**Hand-over after the visit to the bomb disposal unit**

They need a small tracked bomb disposal robot with a removable arm. It goes up to a suspect package so that no one has to, looks at it, and either carries it off or disrupts it on the spot. They expect to take about 40 a year. This is premium equipment: reliability comes before price, but they will compare offers.

**Getting there**
- Passes through gaps 750 mm wide.
- Two people lift it into a van: 35 kg at most, with arm and battery.
- 0.8 m/s on the flat, 25 degree ramps, and 150 mm kerbs both up and down.
- Two hours' work on one battery. The battery is changed at the scene without tools, with the robot standing on its tracks.

**Work at the package**
- Lifts 2 kg at full reach.
- Picks up from the floor at least 350 mm ahead of the robot's foremost point.
- Grips objects up to 80 mm wide, and must not drop them if power fails.
- Carries the unit's own recoilless disruptor, which has a 38 mm barrel. Its weight counts toward the 2 kg.
- The arm comes off without tools. The deck also takes 2 kg of other kit.

**Control and safety**
- Radio control, with a cable as fallback. Pictures from ahead, behind and the gripper.
- An emergency stop on the robot to IEC 60947-5-1 (22.3 mm panel hole). It must hold the robot and arm where they are, even on a slope.
- A key on the robot. With the key out, nothing may be able to fire the disruptor.

**Environment**
- Rain, mud and hosing down: IP65.
- Full sun on a 40 °C day.

Processes and suppliers are ours to choose.

**Design reasoning**

**What the kerb and the doorway settle**

I size for the brief's limit: a 35 kg robot, 2 kg in the gripper and 2 kg on the deck, so 39 kg or 383 N. On a 25 degree ramp, with 5 % rolling resistance, the tracks must pull 383 × (0.423 + 0.045) = 179 N. The drive wheels have a pitch radius of 63.7 mm, so each needs 5.7 Nm.

A plain track climbs a 150 mm kerb only if its front axle stands higher than the kerb. That means wheels over 300 mm or a long raised nose, and a bulky, heavy hull. I keep the axles at 76 mm and add two front flippers, 248 mm between axes, each with its own belt. In the worst case the centre of mass lies over the front axle while the robot stands on its rear wheels and the flipper tips. The tips then carry 383 × 420 / 668 = 241 N, which is 60 Nm at the flipper shaft.

The flippers sit outside the main tracks. That makes 500 mm over the main belts and 664 mm over the flipper hubs, which the doorway allows.

**Three motors in 330 mm**

The hull is 330 mm wide inside. A 150 W track motor with its 15:1 head and brake is 127 mm long. Two of them, end to end, take 254 of the 260 mm between their gear cases. A 2:1 spur pair drives each rear axle, so belt pull and wheel load go into the axle's own bearings and not the gearhead's. Each track has 6 Nm rated and 15 Nm peak.

One motor per flipper would let the flippers move separately. But a 30 Nm gearmotor is 164 mm long, and only 230 mm remains between two such gear cases. So one motor turns both flippers through a cross shaft: 30 × 52/22 = 71 Nm, about 60 after friction. A friction limiter slips at 80 Nm, so a blow reaches the gearhead as 80 × 22/52 = 34 Nm at most, within its 45 Nm peak. The encoder reads the shaft beyond the limiter and stays true after a slip.

The cross shaft is two equal halves in 7075, joined by a keyed sleeve. In one piece it would be a 655 mm bar only 22 mm thick, awkward to turn. If one flipper takes all 80 Nm, the 18 mm end, counted as 14.5 mm round below its key seat, sees 134 MPa, of about 290 at yield in shear; fatigue at the key seat is still to be worked out.

The front hub carries the main track's idler and the flipper belt's drive wheel, so the flipper belts need no drive of their own. It runs on a hollow spindle with the flipper shaft inside. The belts are rubber, moulded round a woven ply that takes the 15 / 0.0637 = 235 N peak pull. Wheels and rollers are acetal. Each rear drive slides 4 mm and each tip axle 5 mm either way against a jack screw to tension its belt.

**A hull that is also the gearbox wall**

Side plates, front wall and rear panel are milled from 6061. The 8 mm side plates locate drives, spindles and seals, which a welded sheet box would pull out of line. Bays between the fixings thin them to 2.5 mm. At 40 a year no casting tool pays. The deck is 3.04 mm 5052 sheet, laser cut and bent, and stops on narrow lands beside a foam gasket. The 2.28 mm floor is stiffened by three bars.

The battery could go under a door in the deck, but arm and rails lie there. It slides in through the left side instead, inside the track's loop, into a closed box with a dock at its end. Two thumb nuts hold the hatch, and the electronics stay shut while it is off.

**An arm that lives on 34 Nm**

With the flippers forward and their belts at full take-up, the robot ends 507 mm ahead of its middle. The shoulder is at 228 mm and 250 mm above ground. Gripping 30 mm above the floor and 350 mm further out takes 666 mm of arm. I choose 733: a 450 mm link and 283 mm from wrist axis to grip point.

The payload asks 2 × 9.81 × 0.733 = 14.4 Nm at the shoulder. I estimate 19 Nm more for the arm itself, so about 33. A 30 Nm planetary gearmotor is too weak, and 164 mm long in a link 76 mm wide. A size 20 strain wave reducer is 70 mm across, hollow for the cables, and rated 34 Nm mean and 57 peak. The motor beside it gives 0.17 × 3.5 × 100 × 0.6 = 36 Nm through a toothed belt. An elbow would fold smaller, but its reducer and motor weigh 0.83 kg. Halfway along the link that costs 1.8 Nm, which I do not have.

Turret, shoulder and wrist tilt share this drive set. It is more than the wrist needs, and its weight costs the shoulder about 3.5 Nm; in return there is one set to buy, build and stock. The turret turns 364 degrees between stops, and a slip ring carries its wires. Wrist roll is a bought 2 Nm actuator, enough for 2 kg held 100 mm off its axis.

In the gripper a 0.6 Nm servo turns an M8 lead screw. At a friction of 0.15 this pulls a bronze yoke with about 720 N. Through 13 mm levers and 55 mm links, each finger presses with roughly 70 N after losses. At a friction of 0.3 the pair holds 42 N against 19.6. The thread locks itself, so the grip stays without power.

The arm stands on two extruded rails 116 mm apart, held by wedge jaws with thumb screws and located by two pins. With the arm out sideways, its tilting moment alone puts 33 / 0.116 = 284 N on each rail, down on one and up on the other.

**Stopping, firing and wires**

The stop button has two contacts, each with its own relay. One cuts the motor supply. The other cuts the six drive boards' logic and brakes on a rail that no motor can feed, so those brakes close even if the first relay welds. Wrist roll and gripper have drives of their own, which would stay live on a welded first relay. So their feed also runs through a third relay, on the last drive board, that only the second one's rail holds closed. The key breaks both the firing current and the firing relays' coils.

Six equal drive boards serve tracks, flippers, turret, shoulder and wrist tilt; wrist roll and gripper have their own drives. Two cables run from one deck plug to the pedestal. Power, bus, video and firing pair then cross the slip ring and pass through the hollow joints. The firing pair touches no drive board.

**Putting it together**

Each side is built up complete with drive, spindle and seals. The flipper shaft goes into the right side, then come the end walls, left side and floor. Boards and harnesses go in from above before the deck closes. Wheels and belts follow; the rear wheel's outer half goes on after the main belt, so the belt's guide rib need not be forced over its rim. The arm is built on the bench and clamped on.

**What holds and what does not**

- 750 mm gap: met, 664 mm.
- 35 kg: met on paper. My budget is 27 kg, but the parts as drawn come nearer 31. To be weighed. Only the tail has a handle; one for the front lifter must still be drawn.
- 0.8 m/s: met; 133 rpm × 0.4 m is 0.89 m/s.
- 25 degree ramp: torque not shown, as 5.7 of 6 Nm rests on a guessed rolling resistance. That must be measured; above 7.7 % the drives need a stronger gearhead. Grip on wet ground to be tested.
- 150 mm kerb: going up takes 60 Nm at the mass limit, all of the rated torque, but the limiter allows 80 for a short lift; to be tested. Coming down is to be tested too: I estimate that a free drop would put 1.3 to 1.5 times its static rating on a 6002 at the side plate, and dent it. So each outer rear bearing is a 6302 (5.4 kN against 2.85), 20 mm nearer the wheel, in a housing that reaches into the wheel's rim. The shift takes off over a third of the load and leaves 2.7 kN at most, half the rating.
- Two hours: the controller is to keep back 5 % of the 302 Wh, and the other 287 allow 143 W on average; to be tested.
- Battery and arm without tools: met with the flippers forward. The flippers must not lie folded back, where they would block the hatch. A flat battery could leave them there, so the controller must stop tracks and arm at 5 % charge, a function not in the model yet. That leaves 15 Wh for the operator to swing them forward, which takes 6 seconds.
- 2 kg at full reach: to be tested. By my estimate of the arm's weight, only about 2 % is in hand on the reducer's mean rating. The arm must be weighed before release and, if heavier, lightened or given a larger reducer.
- Floor pick-up: met, about 419 mm ahead of the flipper tips.
- 80 mm objects: met, 96 mm. Held without power: met; the thread's slope is 0.055, against a friction of 0.15.
- 38 mm disruptor: met, 38.2 mm bore. The open fingers reach 85 mm from the roll axis. With the clamp close to the wrist, at 73 mm, they could lie in the line of fire, so it sits at 108 and the barrel's line passes 4 mm outside them. With 2 kg in the clamp that twists the link with 3.6 Nm instead of 2.9. The controller's interlock on wrist roll stays, to keep the fingers away from the blast.
- 2 kg on the deck: met; 20 N midway on a 100 mm strip across the hull gives 11 MPa, of 193 at yield. Nothing heavier is checked.
- Radio, cable and three views: radio, tether socket and three cameras are drawn; the operator's console and cable are not, and must still be added. Stop button's panel hole: met, 22.3 mm; its maker must certify it to IEC 60947-5-1. Stop and key functions, and the brakes' hold on a slope: to be tested. On 25 degrees each track brake needs 0.17 Nm at the motor, which its supplier must confirm.
- IP65: the joints of hull and arm have seals or sealant; to be tested. The lead screw lies open and needs rinsing and greasing.
- 40 °C in sun: to be tested.
- Price: not costed; to be worked out before an offer.

The track belts have no guards, so people keep their hands off while it is live. But the battery is reached through a belt's loop, so the power switch takes its own key, which comes out only when off, and a plate on the hatch says to pull it first. The belts' run-in points stay an open hazard until guards are drawn and fitted. Motor, reducer and bearing ratings are still to be confirmed with the suppliers.

design.py (build123d, millimetres) builds the pieces and their assembly, and ends with product, the parts list, where each made piece names the folder of its shop programs. Part 1 of 5:

FILE: design.py
"""Tracked bomb disposal robot with two front flippers and a one-link manipulator. Forward is +y."""
import math
from dataclasses import dataclass
from functools import cache

from build123d import *


# ---------------------------------------------------------------- pose
TURRET_TURN, LINK_LEAN, WRIST_RISE, FINGER_SPREAD = 8, 48, 3, 41

# ---------------------------------------------------------------- stock and fits
THIN, SHEET, PLATE, THICK_PLATE = 1.52, 3.04, 4.76, 6.35
THIN_BEND, SHEET_BEND = 2, 4
CLEAR = {2: 2.4, 2.5: 2.9, 3: 3.4, 4: 4.5, 5: 5.5, 6: 6.6}
K6, M7 = 0.01, 0.01  # a bearing's journal over its nominal size, and its seat under it
G6 = 0.02  # a journal that slides into its bearing, under the nominal size
DOWEL, DOWEL_SEAT = 0.02, 6  # a reamed hole under the dowel that it grips, or over the one that it takes; depth of a blind one
SLIP = 0.04  # a pilot or a keyed seat under its bore
BOND_GAP = 0.05  # the bore of a bonded ring over its seat
KEYS = {12: (4, 2.5, 1.8), 15: (5, 3, 2.3), 18: (6, 3.5, 2.8), 22: (6, 3.5, 2.8)}  # DIN 6885 by shaft: width, depth in shaft, in hub
FACE_CORD, FACE_GROOVE = 2, (2.7, 1.6)  # an O-ring on a flat face, and its groove's width and depth
SIDES = (-1, 1)


def grid(xs, ys):
    return [(x, y) for x in xs for y in ys]


def both(size, middle=0):
    return (middle - size, middle + size)


def polar(radius, angle):
    return (radius * math.cos(math.radians(angle)), radius * math.sin(math.radians(angle)))


def bolt_circle(diameter, count, start=0):
    return [polar(diameter / 2, start + 360 * k / count) for k in range(count)]


# ---------------------------------------------------------------- hull
HULL_X, NOSE_X, SIDE_T = 173, 189, 8
INNER_X = HULL_X - SIDE_T
EDGE_X = HULL_X - SIDE_T / 2
FLOOR_Z, FLOOR_T, DECK_Z = 30, 2.28, 143
GASKET_T, GASKET_GAP, LAND_W = 2, 1.3, 1.5  # the deck stops on narrow lands beside its foam gasket
RUBBER_T, RUBBER_GAP = 1, 0.8  # flat rubber under the deck's bevels and the camera's lid
RIM_Z = DECK_Z - SHEET - GASKET_GAP
TAIL_Y, REAR_Y, REAR_T, FRONT_Y, NOSE_Y, NOSE_START = -264, -250, 10, 241, 262, 205
FACE_Y = NOSE_Y - SHEET
CHIN_Z, FLOOR_END = 37.5, 249  # the chin runs back at 45 degrees, inside the belts' backs, and covers the floor's edge
WEB, FRONT_PAD, BLIND, KNOB_DEPTH = 2.5, 8, 6.8, 12  # blind holes in side plates and front wall have flat floors, so that the hull stays tight
BEVEL, REAR_CREASE, FRONT_CREASE, REAR_BEVEL_LENGTH, BEVEL_HOLE = 55, -254, 249, 24, 4.8
SLOPE = math.tan(math.radians(BEVEL))
WALL_INSET = SHEET * math.tan(math.radians(BEVEL / 2)) + RUBBER_GAP / math.sin(math.radians(BEVEL))
BAY_X = (-84, 88)  # the gap between the deck's two rear bevels
LIP_X, LIP_Z, LIP_T = 86, 25, 4
CORNER_Z = (42, 121)
CORNER_X = {-1: 112, 1: 86}  # inner edge of each corner cover
CORNER_POSTS = [(side * (CORNER_X[side] + 9), 82) for side in SIDES]
END_SCREWS = grid(both(EDGE_X), [76])
WALL_SCREWS = grid([REAR_Y + REAR_T / 2], (44, 112)) + grid([FRONT_Y + 8], (44, 112))
RIM_SCREWS = grid(both(168), range(-225, 226, 90))
DECK_SCREWS = RIM_SCREWS + grid(both(25), [REAR_Y + 7])
FLOOR_SCREWS = RIM_SCREWS + grid(both(100), [REAR_Y + 6]) + grid(both(60), [FRONT_Y + 3.5])
APRON = [(NOSE_X, 89), (168, 89), (154, 104), (154, 113)]  # seam between deck and nose plate
NOSE_Z, NOSE_SCREWS = 40, grid((-126, -42, 42, 126), [48])
BEZEL, BEZEL_T = [(109, 53), (121, 76), (121, 112.6)], 5
FRONT_EYES = grid((-42, 0, 42), [100])
BEZEL_SCREWS, BEZEL_KNOBS = grid(both(65), [100]), grid(both(56), [70])
EYE_THREAD, EYE_D, EYE_LENGTH = 18, 22, 20
WINDOW, WINDOW_Z = (58, 36, 2), 113
REAR_CAMERA_SCREWS = grid(both(33), both(21, WINDOW_Z))
HANDLE_X, HANDLE_Z, HANDLE_OUT, HANDLE_H = 57, 66, 32, 22
SWITCH_AT, RESET_AT, ANTENNA_AT = (-93, 110), (-62, 110), (58, 112)
BREATHER_AT = (125, 105)  # behind the right corner cover
STOP_AT, KEY_AT, ARM_SOCKET_AT, DUST_CAP_AT, CHARGE_AT = (-133, -192), (-133, -152), (136, -172), (133, -143), (95, -150)
BIG_HOLE, RESET_HOLE, SMALL_HOLE = 22.3, 19.2, 12.2  # IEC 60947-5-1 panel hole; M19 and M12 panel holes
RAIL_X, RAIL_Y, RAIL_H, RAIL_HEAD = 58, (-243, 242), 22, 12
RAIL_SCREWS_Y = (-220, -110, 0, 110, 170, 230)
RAIL_SECTION = [(19, 0), (19, 3), (9, 7), (9, 15.27), (RAIL_HEAD, 17), (RAIL_HEAD, 20.8), (10.8, RAIL_H)]
RAIL_VOID = [(7.2, 6), (7.2, 20)]
POST_Y, POST_SCREW_Z = -135, 19

# ---------------------------------------------------------------- running gear
AXLE_Y, AXLE_Z = 210, 76
TRACK_X, TRACK_W, FLIPPER_X, FLIPPER_W, FLIPPER_LENGTH = 221, 58, 285, 52, 248
WHEEL_R, ROLLER_R, BELT_T, CLEAT_H, CLEAT_PITCH = 62.15, 30.15, 4.35, 9.5, 40
TOOTH_PITCH, TOOTH_H, TOOTH_R, WHEEL_TEETH = 10, 3, 3, 40
CORD = TOOTH_PITCH * WHEEL_TEETH / (2 * math.pi) - WHEEL_R  # pitch line over the belt's inside
LINER, PLY_MARGIN = 1.2, 2  # rubber between the wheels and the ply, and beside it
RIB_W, RIB_H, WHEEL_W, WHEEL_WEB, WHEEL_BORE = 11, 7, 24, 5, 54
WHEEL_SCREWS = bolt_circle(65, 5)
ROLLER_Y, ROLLER_Z, ROLLER_SPAN = 80, AXLE_Z - WHEEL_R + ROLLER_R, 28
FLANGE_SCREWS, FLANGE_T = bolt_circle(54, 4, 45), 5.5
HOUSING_PILOT, SPINDLE_PILOT, AXLE_SEAL = 40, 44, (42, 28, 35)
TAKE_UP, TIP_TAKE_UP = 4, 5  # each rear drive and each tip axle slides so far both ways to tension its belt
LUG_X, JACK_X, JACK_Z, JACK_SCREWS = (73, 80.5), (86, 96), 8.5, grid([91], both(11))  # from the rear axle
TIP_LUG, TIP_JACK_Z, TIP_FLAT = (204, 213), -3, 10  # a jack screw in a lug of the flipper plate bears on a flat of the tip axle's foot
AXLE_SEAT, OUTER_SEAT, SHAFT_SEAT, WHEEL_SEAT = (size - M7 for size in (32, 42, 37, 47))  # bearings 6002, 6302, 6904, 6906
OUTER_W, CLIP_GROOVE = 13, (44.5, 1.85)  # width of the 6302, and the DIN 472 groove beside it
ROLLER_SEAT = 20.91  # bearing 6801 in acetal, still tight at 60 C
PINION_BUSH = (20, 23, 5)  # ISO 3547, in an H7 seat
FRONT_HUB_X, FRONT_HUB_LENGTH, SPINDLE_END = 200, 98, 301.3
REAR_HUB_X, REAR_HUB_LENGTH = 210, 41
FLIPPER_PLATE_X, FLIPPER_HUB_X, FLIPPER_HUB_END, SHAFT_END = 313, 303, 332, 327.5
FLIPPER_HUB_SCREWS, HUB_SET_SCREW_X = bolt_circle(38, 6, 0), 323.5
MODULE, PINION_TEETH, GEAR_W, BACKLASH = 1.25, 22, 14, 0.1
CASE_WALL, GEAR_START, CASE_LEG_X, CASE_LEG_Y = 12, 19, (13, 36), (25.5, 37)  # from the motor's face and the driven axle
BRAKE = (42, 26)  # diameter and length, as for a drive's head and motor


@dataclass
class Drive:
    """A geared motor and its spur stage; the case's legs stand `spread` further out round a larger gear."""
    teeth: int
    case: float
    spread: float
    head: tuple
    motor: tuple
    pilot: float
    motor_screws: list
    sunk: float

    def __post_init__(self):
        self.centres = MODULE * (PINION_TEETH + self.teeth) / 2
        self.length = self.head[1] + self.motor[1] + BRAKE[1]
        self.screws = grid([27 + self.spread], both(31 + self.spread)) + grid([63 + self.spread], both(19))
        self.dowels = grid([18 + self.spread], both(31 + self.spread))
        self.lead = (25, 0, 14 - self.length)


TRACK = Drive(teeth=44, case=35, spread=0, head=(42, 56), motor=(64, 45), pilot=28, motor_screws=bolt_circle(35, 4, 45), sunk=0)
FLIPPER = Drive(teeth=52, case=50, spread=5, head=(52, 92), motor=(40, 46), pilot=32, motor_screws=bolt_circle(45, 4), sunk=4.5)
LIMITER_D, LIMITER_BUSH = 58, 40
SHAFT_D, SHAFT_JOURNAL, SHAFT_TIP = 22, 20, 18  # a flipper shaft inside the hull, in its bearing, and outside
EASED_D, EASED_X = 21.95, 125  # its seat for limiter or encoder, which the hard coat brings to 21.975
SLEEVE_D, SLEEVE_HALF, SLEEVE_KEY_X = 34, 36, 19
AXLE_KEYS = [(15, GEAR_START + GEAR_W / 2, 12), (12, 93, 20)]  # shaft, place from the motor's face, length
SLEEVE_KEY, LIMITER_KEY, FLIPPER_KEY = (SHAFT_D, SLEEVE_KEY_X, 32), (SHAFT_D, INNER_X - 20, 32), (SHAFT_TIP, 315, 22)
SHAFT_ENCODER_SCREWS = grid([0], both(29))

# ---------------------------------------------------------------- electrics in the hull
# The pack slides in through the left side, inside the track's loop. Its frame: x forward, y up, z inward from the hull's side.
BATTERY, BATTERY_AT, BATTERY_GRIP, BATTERY_PLAY, BATTERY_PAD_T, BATTERY_PAD_GAP = (70, 78, 140), (-8, 82), 14, 0.5, 3, 2
WELL, WELL_R, WELL_WALL, WELL_END = [size + 2 * BATTERY_PLAY for size in BATTERY[:2]], 3.5, 2, BATTERY[2] - BATTERY_GRIP
HATCH_T, BOX_FLANGE, HATCH_SCREWS, BOX_TIES = 5, 3, grid(both(48), [0]), [(15, 45), (-20, 92)]
DOCK_Y, DOCK, DOCK_WALL, DOCK_SCREWS = 20, (32, 14, 6), 3, grid(both(12), [0])
BEAM, BEAM_Y, BEAM_SCREWS = (2 * INNER_X - 1, 8, 16), (128, -57, -123), grid(range(-156, 157, 78), [0])
BOARD_T, STANDOFF_H, STANDOFF_D = 1.6, 10, 4.2
BOARD_Z = FLOOR_Z - FLOOR_T + STANDOFF_H
AXIS_BOARD, AXIS_BOARD_HOLES = (88, 50), grid(both(40), both(21))
MAIN_BOARD, MAIN_BOARD_HOLES = (136, 84), grid((-64, 0, 64), both(38))
RADIO, RADIO_HOLES = (56, 76, 20), grid(both(22), both(43))
MAIN_BOARD_AT, RADIO_AT = Pos(0, 75, BOARD_Z), Pos(118, 70, BOARD_Z)
HULL_BOARDS_AT = [Pos(x, y, BOARD_Z) * Rot(0, 0, turn) for x, y, turn in ((-70, -90, 0), (70, -90, 180), (-118, 80, -90))]
STANDOFFS = [tuple((at * Pos(*hole)).position)[:2] for at, spots in
             [(MAIN_BOARD_AT, MAIN_BOARD_HOLES), (RADIO_AT, RADIO_HOLES), *((at, AXIS_BOARD_HOLES) for at in HULL_BOARDS_AT)] for hole in spots]

# ---------------------------------------------------------------- the drive set of turret, shoulder and wrist tilt
# Its frame: z runs from the driven piece's face into the housing, x toward the motor.
COVER_IN, HOUSING_IN, REDUCER_IN, SEAT, MOTOR_FACE, SEAT_BACK, PULLEY_IN, PULLEY_W = 1, 5, 10, 37, 39, 42, 43, 8
REDUCER_D, OUTPUT_D, OUTPUT_PILOT, CABLE_BORE, JOINT_SEAL_D = 70, 40, 2, 12, 47
ROOM_HALF, COVER_PILOT = 31.05, 1.5
REDUCER_SCREWS, OUTPUT_SCREWS, OUTPUT_WALL = bolt_circle(50, 6), bolt_circle(27, 6), 8
MOTOR_CENTRES, MOTOR_TAKE_UP, MOTOR_SCREWS = 66.25, 1.5, bolt_circle(32, 3, 60)
BELT_PITCH, MOTOR_PULLEY_TEETH, REDUCER_PULLEY_TEETH = 3, 16, 56
ROTOR_SHAFT, INPUT_SHAFT, PULLEY_HUB, WEB_BORE = (5, 2), (20, 9.3), (13, 39.4), 38  # diameter and flat of each shaft; diameter and start of the hub
HUB_SCREW_Z, BELT_Z = PULLEY_HUB[1] + 2, PULLEY_IN + PULLEY_W / 2
READ_HEAD_SCREWS, READ_HEAD_T, READ_HEAD_SEAT = grid([27], both(8)), 3, REDUCER_IN - 2
OUTPUT_HOLE, CAPSULE_HALF, CAPSULE_ROTOR, CAPSULE_STUB = 16, 12, (7, 2.7), (13, 18)  # the turret's slip ring; diameter and flat of its rotor
PIPE_D, PIPE_FOOT, PIPE_SCREWS = 10, 4, grid([36], both(8.5))

# ---------------------------------------------------------------- arm
TURRET_Y, TURRET_Z, SHOULDER_RISE, LINK_OFFSET = 228, 208, 42, 38
BASE_HALF, BASE_LENGTH, BASE_STEP, BASE_ROOF, BASE_DEPTH, BASE_CHAMFER = 38, 206, 108, 12, 61, 10
BASE_TOP_SCREWS = grid([-29], both(29)) + grid((20, 100), both(34))
BASE_FLOOR_SCREWS = grid((-18, 70, 152), both(33.5))
BASE_GLANDS = [(12, 42), (-14, 36)]
ARM_BOARD_X, ARM_BOARD_SEAT = 152, 21
WING_Y, WING_LENGTH, WING_T, WING_WALL, WING_H, HEEL_Z, JAW_T = 175, 100, 9, 4, 26, 13, 7
WING_SCREWS, KNOB_SCREWS = grid(both(30), [18]), grid(both(32), [WING_T / 2])
WING_DOWELS, INDEX_HOLE = grid(both(12), [18]), 5.5
TURRET_R, TURRET_HALF, UPRIGHT_HALF, TURRET_ROOM, TURRET_TOE, TURRET_TOP, COVE_X, COVE_R = 39, 29, 31, 23.2, 26, 68, -32, 8
# A loose roller runs in an arc of the pedestal's cover and in one of the turret; their half angles add up to the turret's
STOP_R, STOP_ROLLER, STOP_FLOOR, COVER_ARC, TURRET_ARC = 29, 6, 3.5, 22, 160
TURRET_COVER_SCREWS = grid((8, 42, 76), both(26))
NOOK_R, NOOK_DROP = 4.5, 5  # the turret room's corners beside the shoulder's screws, and how far below them they end
LINK_LENGTH, LINK_HALF, WAIST_HALF, LINK_BACK, LINK_WIDTH, JOINT_HOUSING, LINK_CHAMFER = 450, 37, 36, 52, 76, 107, 14
CRADLE_SCREWS, CRADLE_X = grid((34, 94), (17, 35)), (29, 99)
CRADLE_HALF, CRADLE_IN, CRADLE_LEAD, LEDGE_HALF = 31, 12, 1, 29
JOINT_COVER_SCREWS = grid((20, 53, 86), both(34))
LINK_COVER_SEAT, LINK_COVER_STEP, LINK_COVER_SETBACK, TYPE_PLATE_DEPTH = 66, 372, 0.3, 0.3
LINK_COVER_MIDDLE = grid((186, 264), both(33))
LINK_COVER_OUTER = [*grid((15, 102, 348, 424), both(34)), (-34, 0), (LINK_LENGTH + 34 - LINK_COVER_SETBACK, 0)]
LINK_COVER_SCREWS = LINK_COVER_OUTER + LINK_COVER_MIDDLE
LINK_COVER_FLOAT = 0.35  # the middle screws place the nylon cover; slots at the outer ones take up its shrinkage, so far each way
LINK_TIE_X, FRAME_DOWELS, FRAME_DOWEL_HOLE = 95, [(58, 34), (LINK_LENGTH - 58, -34)], 3.1
LINK_VENTS = [(123, -1), (324, 1)]

# ---------------------------------------------------------------- wrist: x along the tilt axis, y up, z toward the fingers
WRIST_R, WRIST_END, WRIST_BORE, WRIST_HALF, WRIST_NOSE, CAP_T = 33, 30, 52, 28, 82, 5
CAP_SCREWS, RING_SCREWS, RING_FOOT = bolt_circle(59, 4, 45), grid(both(7), [0]), 9
ROLL_SCREWS, ROLL_FLANGE, ROLL_FACE = grid(both(22), both(28)), 88, 94
GROMMET_X, ROLL_D, ROLL_BACK, ROLL_ROOM = 18, 44, 14, (13, WRIST_BORE / 2 + 2)
RING_X, RING_R, RING_BORE, RING_Z, RING_TOP, RING_KNOB_Z = 108, 25, 38.2, (-15, 75), 29, 40  # for a 1.5 inch barrel, clear of the open fingers; recoilless disruptors only
SIGHT_Y, SIGHT_SCREWS, STEM_SCREW = 56, grid([0], (-8, 69)), (-66, 7)
CAMERA_MID, CAMERA_SIZE, CAMERA_Z = (2, 57.5), (60, 49), (22, 70)
CAMERA_LID_SCREWS, LID_T, LID_Z = grid(both(26, CAMERA_MID[0]), both(20.5, CAMERA_MID[1])), 3, CAMERA_Z[0] - RUBBER_GAP
CAMERA_ROOM, FIRING_AT = (CAMERA_SIZE[0] - 11, CAMERA_SIZE[1] - 5, 7), (47, 38)
CAMERA_FOOT_SCREWS = grid(both(16), [7])
HEAD_CAMERA_AT, HEAD_LAMP_AT, POINTER_AT, LID_GLAND_AT = (-5, 51), (17, 62), (-14, 70), (0, 53)
PALM_R, PALM_Z, PALM_T, PALM_SCREWS = 26, 182, 6, grid(both(11), both(19.5))
BARREL_BORE, BARREL_D, BARREL_FLANGE, BARREL_SCREWS, DRIVER_HOLE = 34, 38, 6, [(y, x) for x, y in PALM_SCREWS], 4.2
GRIP_MOTOR, GRIP_SHAFT, GRIP_SEAL = (22, 85), 6, (10, 2.5, 4.5)
GRIP_MOTOR_SCREWS, PALM_DOWELS, BARREL_DOWELS = grid(both(8.5), [0]), grid([0], both(22.5)), grid(both(22.5), [0])
DIAMOND_SHANK = 2  # the barrel's second dowel is a diamond pin
CRANK_AT, ROCKER_OFFSET, FINGER_LINK, LINK_GAP, DRIVE_PIN_R = (23, PALM_Z + 31), (19, -8), 55, 12, 7.5
LEVER, LEVER_ANGLE, SHOE, YOKE = 13, 104, 8, (31, LINK_GAP - 0.2, 15)  # each crank's short arm carries a shoe in a slot of the yoke
SCREW_D, SCREW_PITCH, SCREW_HUB, SCREW_JOURNAL = 8, 1.25, 11, 6
SCREW_Z, SCREW_PIN_Z, SCREW_SOCKET = [PALM_Z + z for z in (7, 17, 19, 45.3)], PALM_Z + 10.5, (GRIP_SHAFT, 7)  # hub, relief, thread and shoulder
CHEEK_IN, CHEEK_OUT, FINGER_FACE, FINGER_TIP, FINGER_H, PAD_T = 9.3, 15, 10, 45, 30, 1
VEE_Y, VEE_HALF, VEE_DEPTH, PAD_W = 21, 12, 5.5, 10  # a groove across each finger seats a pipe
SUPPORT_T, THRUST_D, THRUST_T = 1.2, 12, 4.5  # DIN 988 support washer and F6-12M bearing
BRIDGE_Z, BRIDGE_SCREWS = SCREW_Z[3] + SUPPORT_T + THRUST_T, grid([0], both((CHEEK_IN + CHEEK_OUT) / 2))


# ================================================================ modelling helpers
BASE, CUT = (Align.CENTER, Align.CENTER, Align.MIN), Mode.SUBTRACT


def at_x(x):
    """Sketch plane with coordinates (y, z); it faces +x."""
    return Plane.YZ.offset(x)


def at_y(y):
    """Sketch plane with coordinates (x, z); it faces -y."""
    return Plane.XZ.offset(-y)


def at_z(z):
    return Plane.XY.offset(z)


def shifted(spots, x=0, y=0):
    return [(a + x, b + y, *rest) for a, b, *rest in spots]


def mirrored(half):
    """A whole outline from its half at positive first coordinates."""
    return [*half, *((-x, *rest) for x, *rest in reversed(half))]


def mirrored_y(half):
    return [*half, *((x, -y, *rest) for x, y, *rest in reversed(half))]


def outline(corners, mode=Mode.ADD):
    """A polygon in the open sketch; a third number rounds that corner."""
    area = sum(a[0] * b[1] - b[0] * a[1] for a, b in zip(corners, [*corners[1:], corners[0]]))
    face = Face(Wire.make_polygon([c[:2] for c in (corners if area > 0 else corners[::-1])]))
    for x, y, radius in (c for c in corners if len(c) == 3 and c[2]):
        face = face.fillet_2d(radius, [face.vertices().sort_by_distance((x, y, 0))[0]])
    add(face, mode=mode)


def panel(xs, ys, radius=0, mode=Mode.ADD):
    """A rectangle in the open sketch, from its limits."""
    outline([(xs[0], ys[0], radius), (xs[1], ys[0], radius), (xs[1], ys[1], radius), (xs[0], ys[1], radius)], mode)


def bossed(xs, half, bosses, reach, radius, width=4.5):
    """Outline of a pocket along x whose long walls bulge in to `reach` at each screw boss."""
    run = half - reach
    wall = [(xs[0], half, radius)]
    for x in sorted(bosses):
        wall += [(x - width - run, half, radius), (x - width, reach, 3), (x + width, reach, 3), (x + width + run, half, radius)]
    return mirrored_y([*wall, (xs[1], half, radius)])


def block(xs, ys, zs, mode=Mode.ADD):
    with Locations((min(xs), min(ys), min(zs))):
        Box(*(abs(b - a) for a, b in (xs, ys, zs)), align=Align.MIN, mode=mode)


def seats(plane, spots, way=1):
    """Places on a plane whose z is its normal, or with way -1 the opposite."""
    return [plane.location * Pos(*spot) * Rot(0 if way > 0 else 180, 0, 0) for spot in spots]


def posts(plane, spots, diameter, length, mode=Mode.ADD):
    """Cylinders that start on a plane; length counts along its normal."""
    with Locations(*seats(plane, spots, length)):
        Cylinder(diameter / 2, abs(length), align=BASE, mode=mode)


def holes(plane, spots, diameter, depth, sink=0):
    """Holes that start on a plane; sink is the diameter of a 90 degree countersink or lead-in."""
    posts(plane, spots, diameter, depth, CUT)
    if sink:
        with Locations(*seats(plane, spots, depth)):
            Cone(sink / 2, diameter / 2, (sink - diameter) / 2, align=BASE, mode=CUT)


def slots(spots, width, travel):
    """Slots along x in the open sketch, `travel` each way."""
    with Locations(*spots):
        SlotCenterToCenter(2 * travel, width)


def band(corners, width):
    """A sketch of the strip along a closed outline."""
    with BuildSketch() as middle:
        outline(corners)
    with BuildSketch() as strip:
        for half, mode in ((width / 2, Mode.ADD), (-width / 2, CUT)):
            add(Face(middle.wire().offset_2d(half)), mode=mode)
    return strip.sketch


def half_section(steps):
    """Corners (radius, z) of a turned piece from (diameter, z) or (diameter, z, chamfer)."""
    corners, points = [Vector(d / 2, z) for d, z, *_ in steps], []
    for k, (step, here) in enumerate(zip(steps, corners)):
        near = (corners[k - 1], corners[(k + 1) % len(corners)])
        points += [here + (other - here).normalized() * step[2] for other in near] if len(step) == 3 else [here]
    return [(p.X, p.Y) for p in points]


def section_of(steps):
    with BuildSketch(Plane.XZ) as sketch:
        outline(half_section(steps))
    return sketch.sketch


def ring_steps(bore, outside, start, end, edge=0.3):
    return [(bore, start), (outside, start, edge), (outside, end, edge), (bore, end)]


def folded(line, thickness, radius):
    """Section of a bent sheet: one face follows the line, and the metal lies to its right."""
    points = [Vector(*p) for p in line]
    ways = [(b - a).normalized() for a, b in zip(points, points[1:])]
    near, far = [], []
    for point, before, after in zip(points, [ways[0], *ways], [*ways, ways[-1]]):
        turn, mean = before.cross(after).Z, before + after
        other = point + Vector(mean.Y, -mean.X) * (thickness / (1 + before.dot(after)))
        radii = (0, 0) if abs(turn) < 1e-6 else (radius, radius + thickness) if turn > 0 else (radius + thickness, radius)
        near.append((point.X, point.Y, radii[0]))
        far.append((other.X, other.Y, radii[1]))
    return near + far[::-1]


def gear_face(module, teeth):
    """Involute teeth of 20 degrees, the first on +x."""
    pitch = module * teeth / 2
    base, root, tip = pitch * math.cos(math.radians(20)), pitch - 1.25 * module, pitch + module

    def half_angle(r):
        involute = [math.tan(a) - a for a in (math.radians(20), math.acos(min(base / r, 1)))]
        return math.degrees(math.pi / 2 / teeth - BACKLASH / 2 / pitch + involute[0] - involute[1])

    edges, start = [], max(base, root)
    for middle in (360 * k / teeth for k in range(teeth)):
        for side in SIDES:
            foot, *flank = [polar(r, middle + side * half_angle(r)) for r in (root, start, pitch, tip)]
            edges += [Edge.make_three_point_arc(*flank)] + ([Edge.make_line(foot, flank[0])] if start > root else [])
        edges.append(Edge.make_three_point_arc(*(polar(tip, middle + k * half_angle(tip)) for k in (-1, 0, 1))))
        edges.append(Edge.make_line(polar(root, middle + half_angle(root)), polar(root, middle + 360 / teeth - half_angle(root))))
    face = Face(Wire.combine(edges)[0])
    return face if face.normal_at().Z > 0 else -face


def keyway(bore, zs):
    width, _, depth = KEYS[bore]
    block((0, bore / 2 + depth), both(width / 2), zs, CUT)


def key_seat(shaft, z, length):
    width, depth, _ = KEYS[shaft]
    with BuildSketch(at_x(shaft / 2 - depth)) as sketch:
        with Locations((0, z)):
            SlotOverall(length, width, rotation=90)
    return sketch.sketch


def wrap(radius, far_radius, length, mode=Mode.ADD):
    """The outline of a belt round two circles on x, in the open sketch."""
    angle = math.degrees(math.acos((radius - far_radius) / length))
    near = [polar(radius, a) for a in (angle, 180, -angle)]
    far = shifted([polar(far_radius, a) for a in (-angle, 0, angle)], length)
    add(Face(Wire([Edge.make_three_point_arc(*near), Edge.make_line(near[2], far[0]),
                   Edge.make_three_point_arc(*far), Edge.make_line(far[2], near[0])])), mode=mode)


def bevel_plane(end):
    """The outside of the deck's front (1) or rear (-1) bevel, with its origin on the row of screws."""
    run, drop = polar(11.5 if end > 0 else 13, BEVEL)
    crease = FRONT_CREASE if end > 0 else REAR_CREASE
    return Plane((0, crease + end * run, DECK_Z - drop), x_dir=(1, 0, 0), z_dir=(0, end * drop, run))


def under_bevel(y):
    """Height of the walls under a bevel: they stand clear of the deck, so that its bends do not set its height."""
    crease = FRONT_CREASE if y > 0 else -REAR_CREASE
    return DECK_Z - SHEET - (abs(y) - crease + WALL_INSET) * SLOPE


def chin_y(z):
    return NOSE_Y - CHIN_Z + z


def at_both_joints(spots):
    return [*spots, *((LINK_LENGTH - x, y) for x, y in spots)]


def link_chamfer_plane(x, side):
    return Plane((x, side * (WAIST_HALF - LINK_CHAMFER / 2), HOUSING_IN + LINK_CHAMFER / 2), x_dir=(1, 0, 0), z_dir=(0, side, -1))


def base_chamfer_plane(side):
    return Plane((BASE_STEP, side * (BASE_HALF - BASE_CHAMFER / 2), BASE_ROOF + BASE_CHAMFER / 2), x_dir=(1, 0, 0), z_dir=(0, side, -1))


def deck_land(half):
    outline(mirrored([(half, RIM_Z), (half - 8, RIM_Z + GASKET_GAP)]))


CENTRE = [(0, 0)]
BELLY_SCREWS = FLOOR_SCREWS + [spot for y in BEAM_Y for spot in shifted(BEAM_SCREWS, 0, y)]
CAMERA_SIDE = at_x(CAMERA_MID[0] + CAMERA_SIZE[0] / 2)
RIM_Y = (REAR_CREASE + WALL_INSET - GASKET_GAP / SLOPE, FRONT_CREASE - WALL_INSET + GASKET_GAP / SLOPE)
WALL_BEVELS = {end: bevel_plane(end).offset(-SHEET - RUBBER_GAP) for end in SIDES}
BEVEL_SCREWS = {-1: grid(both(EDGE_X), [0]), 1: grid((-EDGE_X, 0, EDGE_X), [0])}
TURRET_SLOPE = Plane((TURRET_TOE, 0, OUTPUT_WALL), x_dir=(-1, 0, 1), z_dir=(1, 0, 1))


# ================================================================ hull
def side_plate(side):
    inside, outside = at_x(side * INNER_X), at_x(side * HULL_X)

    def own(spots):
        return [spot for spot in spots if spot[0] * side > INNER_X]

    with BuildPart() as plate:
        with BuildSketch(inside):
            outline([(REAR_Y, FLOOR_Z), (chin_y(FLOOR_Z), FLOOR_Z), (FACE_Y, CHIN_Z - SHEET), (FACE_Y, under_bevel(FACE_Y), 5), (RIM_Y[1], RIM_Z),
                     (RIM_Y[0], RIM_Z), (TAIL_Y, under_bevel(TAIL_Y)), (TAIL_Y, CORNER_Z[0])])
        extrude(amount=side * SIDE_T)
        with BuildSketch(outside):
            deck_land(FRONT_Y + 5)
        extrude(amount=-side * LAND_W)
        with BuildSketch(inside):  # lightening bays between the roller ribs
            for ys in [(-110, -ROLLER_Y - 9), *([both(ROLLER_Y - 9), (ROLLER_Y + 9, 132)] if side > 0 else [(ROLLER_Y + 9, 176)])]:
                panel(ys, (42, 127), 8)
            for end in SIDES:  # these two lie between the deck's screws, whose holes stay blind
                panel((end * 142, end * 218), (119, 133), 6)
        extrude(amount=side * (SIDE_T - WEB), mode=CUT)
        with BuildSketch(inside):  # the rear drive slides in these
            slots([(-AXLE_Y, AXLE_Z)], HOUSING_PILOT + 0.05, TAKE_UP)
            slots(shifted(TRACK.screws[2:], -AXLE_Y, AXLE_Z), CLEAR[5], TAKE_UP)
            for (screw, z), (dowel, _) in zip(TRACK.screws, TRACK.dowels):
                slots([((screw + dowel) / 2 - AXLE_Y, AXLE_Z + z)], CLEAR[5], (screw - dowel) / 2 + TAKE_UP)
        extrude(amount=side * SIDE_T, mode=CUT)
        holes(outside, [(AXLE_Y, AXLE_Z)], SPINDLE_PILOT, -side * SIDE_T, SPINDLE_PILOT + 1)
        holes(outside, shifted(FLANGE_SCREWS, AXLE_Y, AXLE_Z) + shifted(JACK_SCREWS, -AXLE_Y, AXLE_Z), 4, -side * BLIND)
        if side > 0:
            for spots, diameter in ((FLIPPER.screws, CLEAR[5]), (FLIPPER.dowels, 5 - DOWEL)):
                holes(inside, [(AXLE_Y - a, AXLE_Z + b) for a, b in spots], diameter, SIDE_T)
            holes(inside, [(AXLE_Y - FLIPPER.centres, AXLE_Z)], PINION_BUSH[1], PINION_BUSH[2] + 0.5, PINION_BUSH[1] + 0.8)
        else:
            holes(inside, shifted(SHAFT_ENCODER_SCREWS, AXLE_Y, AXLE_Z), 3, -BLIND)
            with BuildSketch(inside):  # the pack's way in
                with Locations(BATTERY_AT):
                    RectangleRounded(*WELL, WELL_R)
            extrude(amount=-SIDE_T, mode=CUT)
            holes(inside, shifted(HATCH_SCREWS, *BATTERY_AT), 5, -SIDE_T)
        holes(inside, grid(both(ROLLER_Y), [ROLLER_Z]), CLEAR[6], side * SIDE_T)
        holes(inside, WALL_SCREWS, CLEAR[4], side * SIDE_T)
        holes(at_z(RIM_Z), own(RIM_SCREWS), 3, -9)
        holes(at_z(FLOOR_Z), own(RIM_SCREWS), 3, 9)
        holes(at_y(TAIL_Y), own(END_SCREWS), 4, -12)
        holes(at_y(FACE_Y), own(END_SCREWS), 4, 12)
        for end in SIDES:
            holes(WALL_BEVELS[end], own(BEVEL_SCREWS[end]), 4, -11)
    return plate.part


def make_left_side_plate():
    return side_plate(-1)


def make_right_side_plate():
    return side_plate(1)


def make_rear_panel():
    outside, inside = at_y(REAR_Y), at_y(REAR_Y + REAR_T)
    with BuildPart() as rear:
        with BuildSketch(outside):
            outline(mirrored([(LIP_X - 3, LIP_Z, 2), (LIP_X, FLOOR_Z, 3.5), (INNER_X, FLOOR_Z), (INNER_X, RIM_Z)]))
        extrude(amount=-REAR_T)
        with BuildSketch(outside):
            deck_land(INNER_X - 1)
        extrude(amount=-LAND_W)
        block(both(INNER_X), (REAR_Y + LIP_T, 0), (0, FLOOR_Z), CUT)
        with BuildSketch(inside):  # room for the track gears when the belts are drawn tight
            for side in SIDES:
                panel((side * 145, side * INNER_X), both(16, AXLE_Z))
        extrude(amount=TAKE_UP, mode=CUT)
        with BuildSketch(inside):  # bays round the handle and camera pads
            for side in SIDES:
                outline([(side * x, z, 6) for x, z in ((68, 41), (151, 41), (151, 132), (40, 132), (40, 78), (68, 78))])
            panel(both(46), (37, 72), 6)
            with Locations(*CORNER_POSTS):
                Circle(6, mode=CUT)
        extrude(amount=REAR_T - WEB, mode=CUT)
        with BuildSketch(outside):
            panel(both(WINDOW[0] / 2 + 0.5), both(WINDOW[1] / 2 + 0.5, WINDOW_Z), 3.5)
        extrude(amount=-WINDOW[2], mode=CUT)
        holes(outside, [(0, WINDOW_Z)], 29, -REAR_T)
        holes(outside, REAR_CAMERA_SCREWS, CLEAR[2.5], -REAR_T)
        holes(outside, grid(both(HANDLE_X), [HANDLE_Z]), CLEAR[6], -REAR_T)
        holes(outside, [SWITCH_AT], BIG_HOLE, -REAR_T)
        holes(outside, [RESET_AT], RESET_HOLE, -REAR_T)
        holes(outside, [ANTENNA_AT, BREATHER_AT], SMALL_HOLE, -REAR_T)
        holes(outside, CORNER_POSTS, 4, -BLIND - 0.5)
        for side in SIDES:
            holes(at_x(side * INNER_X), WALL_SCREWS[:2], 4, -side * 11)
        holes(at_z(RIM_Z), DECK_SCREWS[-2:], 3, -9)
        holes(at_z(FLOOR_Z), FLOOR_SCREWS[-4:-2], 3, 8)
    return rear.part


def make_front_wall():
    outside, inside = at_y(FACE_Y), at_y(FRONT_Y)
    depth, pad, belly, ledge = FACE_Y - FRONT_Y, FRONT_PAD, FLOOR_Z - FLOOR_T, NOSE_Z - 0.3
    with BuildPart() as wall:
        with BuildSketch(at_x(-INNER_X)):  # the step under the bevel clears the deck's bend
            outline([(FRONT_Y, FLOOR_Z), (FLOOR_END, FLOOR_Z), (FLOOR_END, belly), (chin_y(belly), belly), (NOSE_Y, CHIN_Z), (NOSE_Y, ledge), (FACE_Y, ledge),
                     (FACE_Y, 118), (FACE_Y - 1, 118), (FACE_Y - 1, under_bevel(FACE_Y - 1)), (RIM_Y[1], RIM_Z), (FRONT_Y, RIM_Z)])
        extrude(amount=2 * INNER_X)
        with BuildSketch(inside):
            outline(mirrored([(46, 41, 6), (46, 80, 4), (73, 80, 4), (73, 41, 6), (151, 41, 8), (151, 121, 8)]))
        extrude(amount=pad - depth, mode=CUT)
        with BuildSketch(inside):
            for side in SIDES:
                panel((side * 73, side * 151), (54, 121), 8)
            panel(both(46), (54, 86), 8)
        extrude(amount=WEB - depth, mode=CUT)
        holes(outside, FRONT_EYES, EYE_THREAD, pad)
        holes(outside, BEZEL_KNOBS, 6, KNOB_DEPTH)
        holes(outside, BEZEL_SCREWS + NOSE_SCREWS, 3, BLIND)
        holes(WALL_BEVELS[1], CENTRE, 4, -10)
        for side in SIDES:
            holes(at_x(side * INNER_X), WALL_SCREWS[2:], 4, -side * 11)
        holes(at_z(FLOOR_Z), FLOOR_SCREWS[-2:], 3, 9)
    return wall.part


def make_floor():
    with BuildPart() as floor:
        with BuildSketch():
            outline(mirrored([(LIP_X + 3, REAR_Y + LIP_T + 0.3, 1), (LIP_X + 3, REAR_Y, 1), (HULL_X, REAR_Y, 2), (HULL_X, FLOOR_END - 0.3, 2)]))
        extrude(amount=FLOOR_T)
        holes(at_z(0), BELLY_SCREWS, CLEAR[3], FLOOR_T)
        holes(at_z(0), STANDOFFS, STANDOFF_D, FLOOR_T)
    return floor.part


def make_floor_beam():  # three stiffen the floor beside the boards; their holes are blind
    with BuildPart() as beam:
        Box(*BEAM, align=BASE)
        holes(at_z(0), BEAM_SCREWS, 3, 9)
    return beam.part


DECK_LINE = [(REAR_CREASE - polar(REAR_BEVEL_LENGTH, BEVEL)[0], DECK_Z - polar(REAR_BEVEL_LENGTH, BEVEL)[1]), (REAR_CREASE, DECK_Z),
             (FRONT_CREASE, DECK_Z), (NOSE_Y, DECK_Z - (NOSE_Y - FRONT_CREASE) * SLOPE), (NOSE_Y, APRON[0][1])]


def make_deck():
    top = at_z(DECK_Z)
    with BuildPart() as deck:
        with BuildSketch(at_x(-NOSE_X)):
            outline(folded(DECK_LINE, SHEET, SHEET_BEND))
        extrude(amount=2 * NOSE_X)
        with BuildSketch():
            outline(mirrored([(HULL_X, -300), (HULL_X, NOSE_START - 10, 3), (NOSE_X, NOSE_START, 3), (NOSE_X, 300)]))
            panel(BAY_X, (-300, REAR_Y), mode=CUT)
        extrude(amount=DECK_Z + 1, mode=Mode.INTERSECT)
        with BuildSketch(at_y(NOSE_Y)):
            outline(mirrored(APRON[1:]))
        extrude(amount=SHEET, mode=CUT)
        holes(top, DECK_SCREWS, CLEAR[3], -SHEET, 6.8)
        holes(top, grid(both(RAIL_X), RAIL_SCREWS_Y), CLEAR[4], -SHEET)
        holes(top, [STOP_AT, KEY_AT, ARM_SOCKET_AT], BIG_HOLE, -SHEET)
        holes(top, [CHARGE_AT], SMALL_HOLE, -SHEET)
        for end in SIDES:
            holes(bevel_plane(end), BEVEL_SCREWS[end], BEVEL_HOLE, -SHEET)
    return deck.part


def make_deck_gasket():
    with BuildPart() as gasket:
        with BuildSketch():
            panel(both(HULL_X - LAND_W - 0.1), (REAR_Y + LAND_W + 0.1, FRONT_Y + 4), 1)
            panel(both(INNER_X - 1), (REAR_Y + REAR_T + 1, FRONT_Y - 1), 2, CUT)
        extrude(amount=GASKET_T)
        holes(at_z(0), DECK_SCREWS, CLEAR[3], GASKET_T)
    return gasket.part


def make_nose_plate():
    with BuildPart() as plate:
        with BuildSketch():
            outline(mirrored([(NOSE_X, NOSE_Z, 2), (NOSE_X, APRON[0][1] - 0.4), *shifted(APRON[1:], -0.3, -0.4), (BEZEL[2][0] + 0.3, BEZEL[2][1]), *shifted(BEZEL[1::-1], 0.3, -0.3)]))
        extrude(amount=SHEET)
        holes(at_z(0), END_SCREWS, CLEAR[4], SHEET)
        holes(at_z(0), NOSE_SCREWS, CLEAR[3], SHEET)
    return plate.part


def make_bezel():
    face = at_z(BEZEL_T)
    with BuildPart() as bezel:
        with BuildSketch():
            outline(mirrored([(x, z, 2) for x, z in BEZEL]))
        extrude(amount=BEZEL_T)
        with BuildSketch(face):
            panel(both(36), (58, 83), 3.5)
            for side in SIDES:
                outline([(side * x, z, 4) for x, z in ((75, 63), (105, 63), (113, 78), (113, 105), (75, 105))])
                panel((side * 17, side * 25), (91, 109), 3.5)
        extrude(amount=-1.5, mode=CUT)
        holes(face, FRONT_EYES, EYE_D + 0.4, -BEZEL_T)
        holes(face, BEZEL_KNOBS, 25, -3)
        holes(face, BEZEL_KNOBS, CLEAR[6], -BEZEL_T)
        holes(face, BEZEL_SCREWS, CLEAR[3], -BEZEL_T, 6.8)
    return bezel.part


BEZEL_KNOB = [(0, -10), (6, -10, 0.7), (6, -2), (4.6, -2), (4.6, 0), (24, 0, 0.3), (24, 6, 0.5), (0, 6)]


def make_bezel_knob():
    with BuildPart() as knob:
        revolve(section_of(BEZEL_KNOB), Axis.Z)
        for side in SIDES:  # a grip bar stays between two flats
            block(both(13), (side * 2.5, side * 13), (2, 6), CUT)
    return knob.part


def corner_line(side):
    return [(side * HULL_X, TAIL_Y - THIN), (side * CORNER_X[side], TAIL_Y - THIN), (side * CORNER_X[side], REAR_Y - 0.3)][::side]


def corner_cover(side):
    with BuildPart() as cover:
        with BuildSketch(at_z(CORNER_Z[0])):
            outline(folded(corner_line(side), THIN, THIN_BEND))
        extrude(amount=CORNER_Z[1] - CORNER_Z[0])
        holes(at_y(TAIL_Y), [END_SCREWS[side > 0], CORNER_POSTS[side > 0]], CLEAR[4], THIN)
    return cover.part


def make_left_corner_cover():
    return corner_cover(-1)


def make_right_corner_cover():
    return corner_cover(1)


def make_rear_window():
    with BuildPart() as window:
        with BuildSketch():
            RectangleRounded(*WINDOW[:2], 3)
        extrude(amount=WINDOW[2])
    return window.part


def make_handle():
    end, inner = HANDLE_X + HANDLE_H / 2, HANDLE_X - 7
    with BuildPart() as handle:
        with BuildSketch():
            RectangleRounded(2 * end, HANDLE_H, 8)
        extrude(amount=HANDLE_OUT)
        fillet(handle.edges().group_by(Axis.Z)[-1], 4)
        with BuildSketch(at_y(HANDLE_H / 2)):
            panel(both(inner), (-10, HANDLE_OUT - 8), 8)
        extrude(amount=HANDLE_H, mode=CUT)
        holes(at_z(0), grid(both(HANDLE_X), [0]), 6, 15)
    return handle.part


def make_rail():
    with BuildPart() as rail:
        with BuildSketch(at_y(RAIL_Y[1])):
            outline(mirrored(RAIL_SECTION))
            outline(mirrored(RAIL_VOID), CUT)
        extrude(amount=RAIL_Y[1] - RAIL_Y[0])
        holes(at_z(0), grid([0], RAIL_SCREWS_Y), 4, RAIL_VOID[0][1])
        holes(at_z(RAIL_H), [(0, WING_Y)], INDEX_HOLE, RAIL_VOID[1][1] - RAIL_H)  # for the arm's index pin
    return rail.part


def make_rail_plug():
    (half, low), (_, high) = RAIL_VOID
    with BuildPart() as plug:
        with BuildSketch(at_y(0)):
            outline(mirrored(RAIL_SECTION))
        extrude(amount=2)
        with BuildSketch(at_y(0)):
            panel(both(half - 0.1), (low + 0.1, high - 0.1), 1)
        extrude(amount=-8)
        chamfer(plug.edges().group_by(Axis.Y)[-1], 0.8)
    return plug.part


def make_accessory_post():
    with BuildPart() as post:
        with BuildSketch(at_z(12)):
            RectangleRounded(36, 24, 3)
        extrude(amount=50)
        with BuildSketch(at_y(12)):
            outline(mirrored([(9.2, 0), (9.2, 15), (RAIL_HEAD + 0.3, 16.8, 1.7), (RAIL_HEAD + 0.3, RAIL_H, 1.7)]))
        extrude(amount=24, mode=CUT)
        holes(at_z(62), CENTRE, 16, -30, 17)  # socket for a mast
        holes(at_x(18), [(0, POST_SCREW_Z)], 4, -8)
    return post.part


def well_sketch(z, wall=0):
    with BuildSketch(at_z(z)) as sketch:
        RectangleRounded(*(size + 2 * wall for size in WELL), WELL_R + wall)
    return sketch.sketch


def well_flange(z, rim):
    with BuildSketch(at_z(z)) as sketch:
        outline(mirrored(mirrored_y([(WELL[0] / 2 + rim, WELL[1] / 2 + rim, WELL_R + rim), (WELL[0] / 2 + rim, 8, 3.5), (HATCH_SCREWS[1][0] + 7, 8, 6)])))
    return sketch.sketch


BOX_TOP, DOCK_AT, MOUNT_H, POST_H = WELL[1] / 2 + WELL_WALL, (0, DOCK_Y - BATTERY_PLAY), 4.5, 12

def make_battery_box():  # it guides the pack onto the dock, and keeps the electronics shut while the hatch is off
    back = WELL_END + DOCK[2] + DOCK_WALL
    with BuildPart() as box:
        extrude(well_flange(SIDE_T, 5), BOX_FLANGE)
        extrude(well_sketch(SIDE_T, WELL_WALL), WELL_END + WELL_WALL - SIDE_T)
        block(both(DOCK[0] / 2 + 3), both(DOCK[1] / 2 + 3, DOCK_AT[1]), (WELL_END, back))
        for z in (WELL_END / 2, WELL_END - 6):  # feet
            block(both(30), (FLOOR_Z - BATTERY_AT[1], -BOX_TOP), both(1.5, z))
        for x, z in BOX_TIES:  # bridges for cable ties
            block(both(3.5, x), (BOX_TOP, BOX_TOP + MOUNT_H), both(3, z))
            block(both(2, x), (BOX_TOP + 1, BOX_TOP + 3), both(3, z), CUT)
        extrude(well_sketch(SIDE_T), WELL_END - SIDE_T, mode=CUT)
        block(both(DOCK[0] / 2 + 0.3), both(DOCK[1] / 2 + 0.3, DOCK_AT[1]), (WELL_END, WELL_END + DOCK[2]), CUT)
        block(both(8), both(4.5, DOCK_AT[1]), (WELL_END, back), CUT)
        holes(at_z(back), shifted(DOCK_SCREWS, *DOCK_AT), CLEAR[3], -DOCK_WALL)
        holes(at_z(SIDE_T), HATCH_SCREWS, CLEAR[5], BOX_FLANGE)
    return box.part


HATCH_SEAL = mirrored(mirrored_y([(WELL[0] / 2 + 3.5, WELL[1] / 2 + 3.5, WELL_R + 3.5)]))


def make_battery_hatch():  # a cap over the end of the pack, which stands out of the hull so that a hand can draw it
    depth = BATTERY_GRIP + BATTERY_PAD_GAP
    with BuildPart() as hatch:
        extrude(well_flange(0, 7), -HATCH_T)
        extrude(well_sketch(0, WELL_WALL), -depth - WELL_WALL)
        extrude(well_sketch(0), -depth, mode=CUT)
        extrude(band(HATCH_SEAL, FACE_GROOVE[0]), -FACE_GROOVE[1], mode=CUT)
        holes(at_z(0), HATCH_SCREWS, CLEAR[5], -HATCH_T)
    return hatch.part


def pad(length, width, thickness):
    with BuildPart() as sheet:
        with BuildSketch():
            RectangleRounded(length, width, 2)
        extrude(amount=thickness)
    return sheet.part


def make_battery_pad():
    return pad(60, 70, BATTERY_PAD_T)


def bare_board(size, spots):
    with BuildPart() as board:
        Box(*size, BOARD_T, align=BASE)
        holes(at_z(0), spots, 3.2, BOARD_T)
    return board.part


def make_main_board():
    return bare_board(MAIN_BOARD, MAIN_BOARD_HOLES)


def make_axis_board():
    return bare_board(AXIS_BOARD, AXIS_BOARD_HOLES)


# ================================================================ track and flipper drives; z points outboard from the motor's face
def gear_case(drive):
    (near, far), (inner, outer) = ([size + drive.spread for size in sizes] for sizes in (CASE_LEG_X, CASE_LEG_Y))
    end, motor_screws = drive.screws[-1][0], shifted(drive.motor_screws, drive.centres)
    with BuildPart() as case:
        with BuildSketch():
            outline(mirrored_y([(-21, 14, 8), (near, outer, 6), (far, outer, 6), (end + 7, 23, 6)]))
        extrude(amount=drive.case)
        with BuildSketch(at_z(CASE_WALL)):  # four legs stay round the gears
            outline(mirrored_y([(-30, 50), (near, 50), (near, inner, 5), (far, inner, 5), (far, 50), (end - 5, 50), (end - 5, 13.5, 5), (90, 13.5)]))
        extrude(amount=drive.case, mode=CUT)
        holes(at_z(0), CENTRE, 27, CASE_WALL)
        if drive is TRACK:
            holes(at_z(CASE_WALL), CENTRE, AXLE_SEAT, -9.3, 33)  # 0.3 deeper than the bearing, so that the pair is not preloaded
        else:
            holes(at_z(CASE_WALL), motor_screws, 7.5, -drive.sunk)
        holes(at_z(0), [(drive.centres, 0)], drive.pilot, CASE_WALL, drive.pilot + 1)
        holes(at_z(0), motor_screws, CLEAR[4], CASE_WALL)
        holes(at_z(drive.case), drive.screws, 5, -20)
        holes(at_z(drive.case), drive.dowels, 5 + DOWEL, -13)
    return case.part


def make_track_gear_case():
    return gear_case(TRACK)


def make_flipper_gear_case():
    return gear_case(FLIPPER)


PINION_D, TRACK_GEAR_D, FLIPPER_GEAR_D = (MODULE * (teeth + 2) for teeth in (PINION_TEETH, TRACK.teeth, FLIPPER.teeth))
PINION_SCREW_Z = -3
PINION = [(12, -6, 0.3), (21, -6, 0.3), (21, 0), (PINION_D, 0), (PINION_D, GEAR_W), (12, GEAR_W, 0.3)]
JOURNAL_END = FLIPPER.case - GEAR_START + PINION_BUSH[2]
FLIPPER_PINION = [*PINION[:-1], (PINION_BUSH[0] - SLIP, GEAR_W), (PINION_BUSH[0] - SLIP, JOURNAL_END, 0.5), (12, JOURNAL_END, 0.3)]
TRACK_GEAR = [(15, 0, 0.5), (TRACK_GEAR_D, 0), (TRACK_GEAR_D, GEAR_W), (15, GEAR_W, 0.5)]
FLIPPER_GEAR = [(LIMITER_BUSH + 0.05, 0, 0.5), (FLIPPER_GEAR_D, 0), (FLIPPER_GEAR_D, GEAR_W), (LIMITER_BUSH + 0.05, GEAR_W, 0.5)]


def tooth_gaps(teeth):
    with BuildSketch() as sketch:
        Circle(MODULE * teeth)
        add(gear_face(MODULE, teeth), mode=CUT)
    return sketch.sketch


def keyed_pinion(steps):
    with BuildPart() as pinion:
        revolve(section_of(steps), Axis.Z)
        extrude(tooth_gaps(PINION_TEETH), GEAR_W, mode=CUT)
        keyway(12, (-6, JOURNAL_END))
        holes(at_y(0), [(0, PINION_SCREW_Z)], 3, -11)
    return pinion.part


def make_pinion():
    return keyed_pinion(PINION)


def make_flipper_pinion():
    """Its journal runs in the side plate and takes the tooth force off the gearhead's shaft."""
    return keyed_pinion(FLIPPER_PINION)


def make_track_gear():
    with BuildPart() as gear:
        revolve(section_of(TRACK_GEAR), Axis.Z)
        extrude(tooth_gaps(TRACK.teeth), GEAR_W, mode=CUT)
        keyway(15, (0, GEAR_W))
        holes(at_z(0), bolt_circle(33, 6, 30), 11, GEAR_W)
    return gear.part


def make_flipper_gear():
    with BuildPart() as gear:
        revolve(section_of(FLIPPER_GEAR), Axis.Z)
        extrude(tooth_gaps(FLIPPER.teeth), GEAR_W, mode=CUT)
    return gear.part


TRACK_MOTOR_X, FLIPPER_MOTOR_X = INNER_X - TRACK.case, INNER_X - FLIPPER.case
COLLAR = (GEAR_START + GEAR_W, GEAR_START + GEAR_W + 22)  # it reaches from the gear to the outer bearing
HUB_SEAT = REAR_HUB_X - TRACK_MOTOR_X
AXLE_END = HUB_SEAT + REAR_HUB_LENGTH - 0.5
REAR_AXLE = [(0, 3), (15 + K6, 3, 0.5), (15 + K6, COLLAR[0]), (21, COLLAR[0], 0.3), (21, COLLAR[1], 0.3), (15 + K6, COLLAR[1]),
             (15 + K6, HUB_SEAT, 0.3), (12 - SLIP, HUB_SEAT), (12 - SLIP, AXLE_END, 0.5), (0, AXLE_END)]


def make_rear_axle():
    with BuildPart() as axle:
        revolve(section_of(REAR_AXLE), Axis.Z)
        for seat in AXLE_KEYS:
            extrude(key_seat(*seat), 5, mode=CUT)
        holes(at_z(AXLE_END), CENTRE, 5, -14.5)
    return axle.part


GEAR_SPACER = ring_steps(15.1, 19.5, CASE_WALL, GEAR_START)


def make_gear_spacer():
    with BuildPart() as spacer:
        revolve(section_of(GEAR_SPACER), Axis.Z)
    return spacer.part


O_RING, O_RING_Z = 1.5, -2.5  # on the spindle's pilot


def sealed_pilot(bore):
    """A pilot's steps up to its flange, with a groove that squeezes the O-ring by a fifth."""
    near, far = both(1, O_RING_Z)
    return [(bore - SLIP, near), (bore - 1.6 * O_RING, near), (bore - 1.6 * O_RING, far), (bore - SLIP, far), (bore - SLIP, 0)]


OUTER_BEARING = TRACK_MOTOR_X + COLLAR[1] - HULL_X  # z of housing and spindle counts from the hull's side
HOUSING_SEAL = mirrored_y([(-31, 14, 14), (7, 36.5, 10), (41, 36.5, 10), (77, 23, 7)])  # it rings the side plate's slots over the whole take-up
JOURNAL = (FRONT_HUB_X - HULL_X, FRONT_HUB_X + FRONT_HUB_LENGTH - HULL_X)
BUSH_D = SHAFT_TIP + 4
SPINDLE = [(SHAFT_SEAT, -SIDE_T, 0.5), (SPINDLE_PILOT - SLIP, -SIDE_T, 0.5), *sealed_pilot(SPINDLE_PILOT), (64, 0, 0.3), (64, FLANGE_T, 0.5), (44, FLANGE_T),
           (35, 14), (35, JOURNAL[0]), (30 - G6, JOURNAL[0]), (30 - G6, JOURNAL[1]), (28.6, JOURNAL[1]), (28.6, JOURNAL[1] + 1.6),  # DIN 471 groove
           (30 - G6, JOURNAL[1] + 1.6), (30 - G6, SPINDLE_END - HULL_X, 0.5), (BUSH_D, SPINDLE_END - HULL_X, 0.5), (BUSH_D, JOURNAL[1] - 10),
           (21, JOURNAL[1] - 10), (21, 7), (30, 7), (30, 2), (33, 2), (33, 9 - SIDE_T), (SHAFT_SEAT, 9 - SIDE_T)]
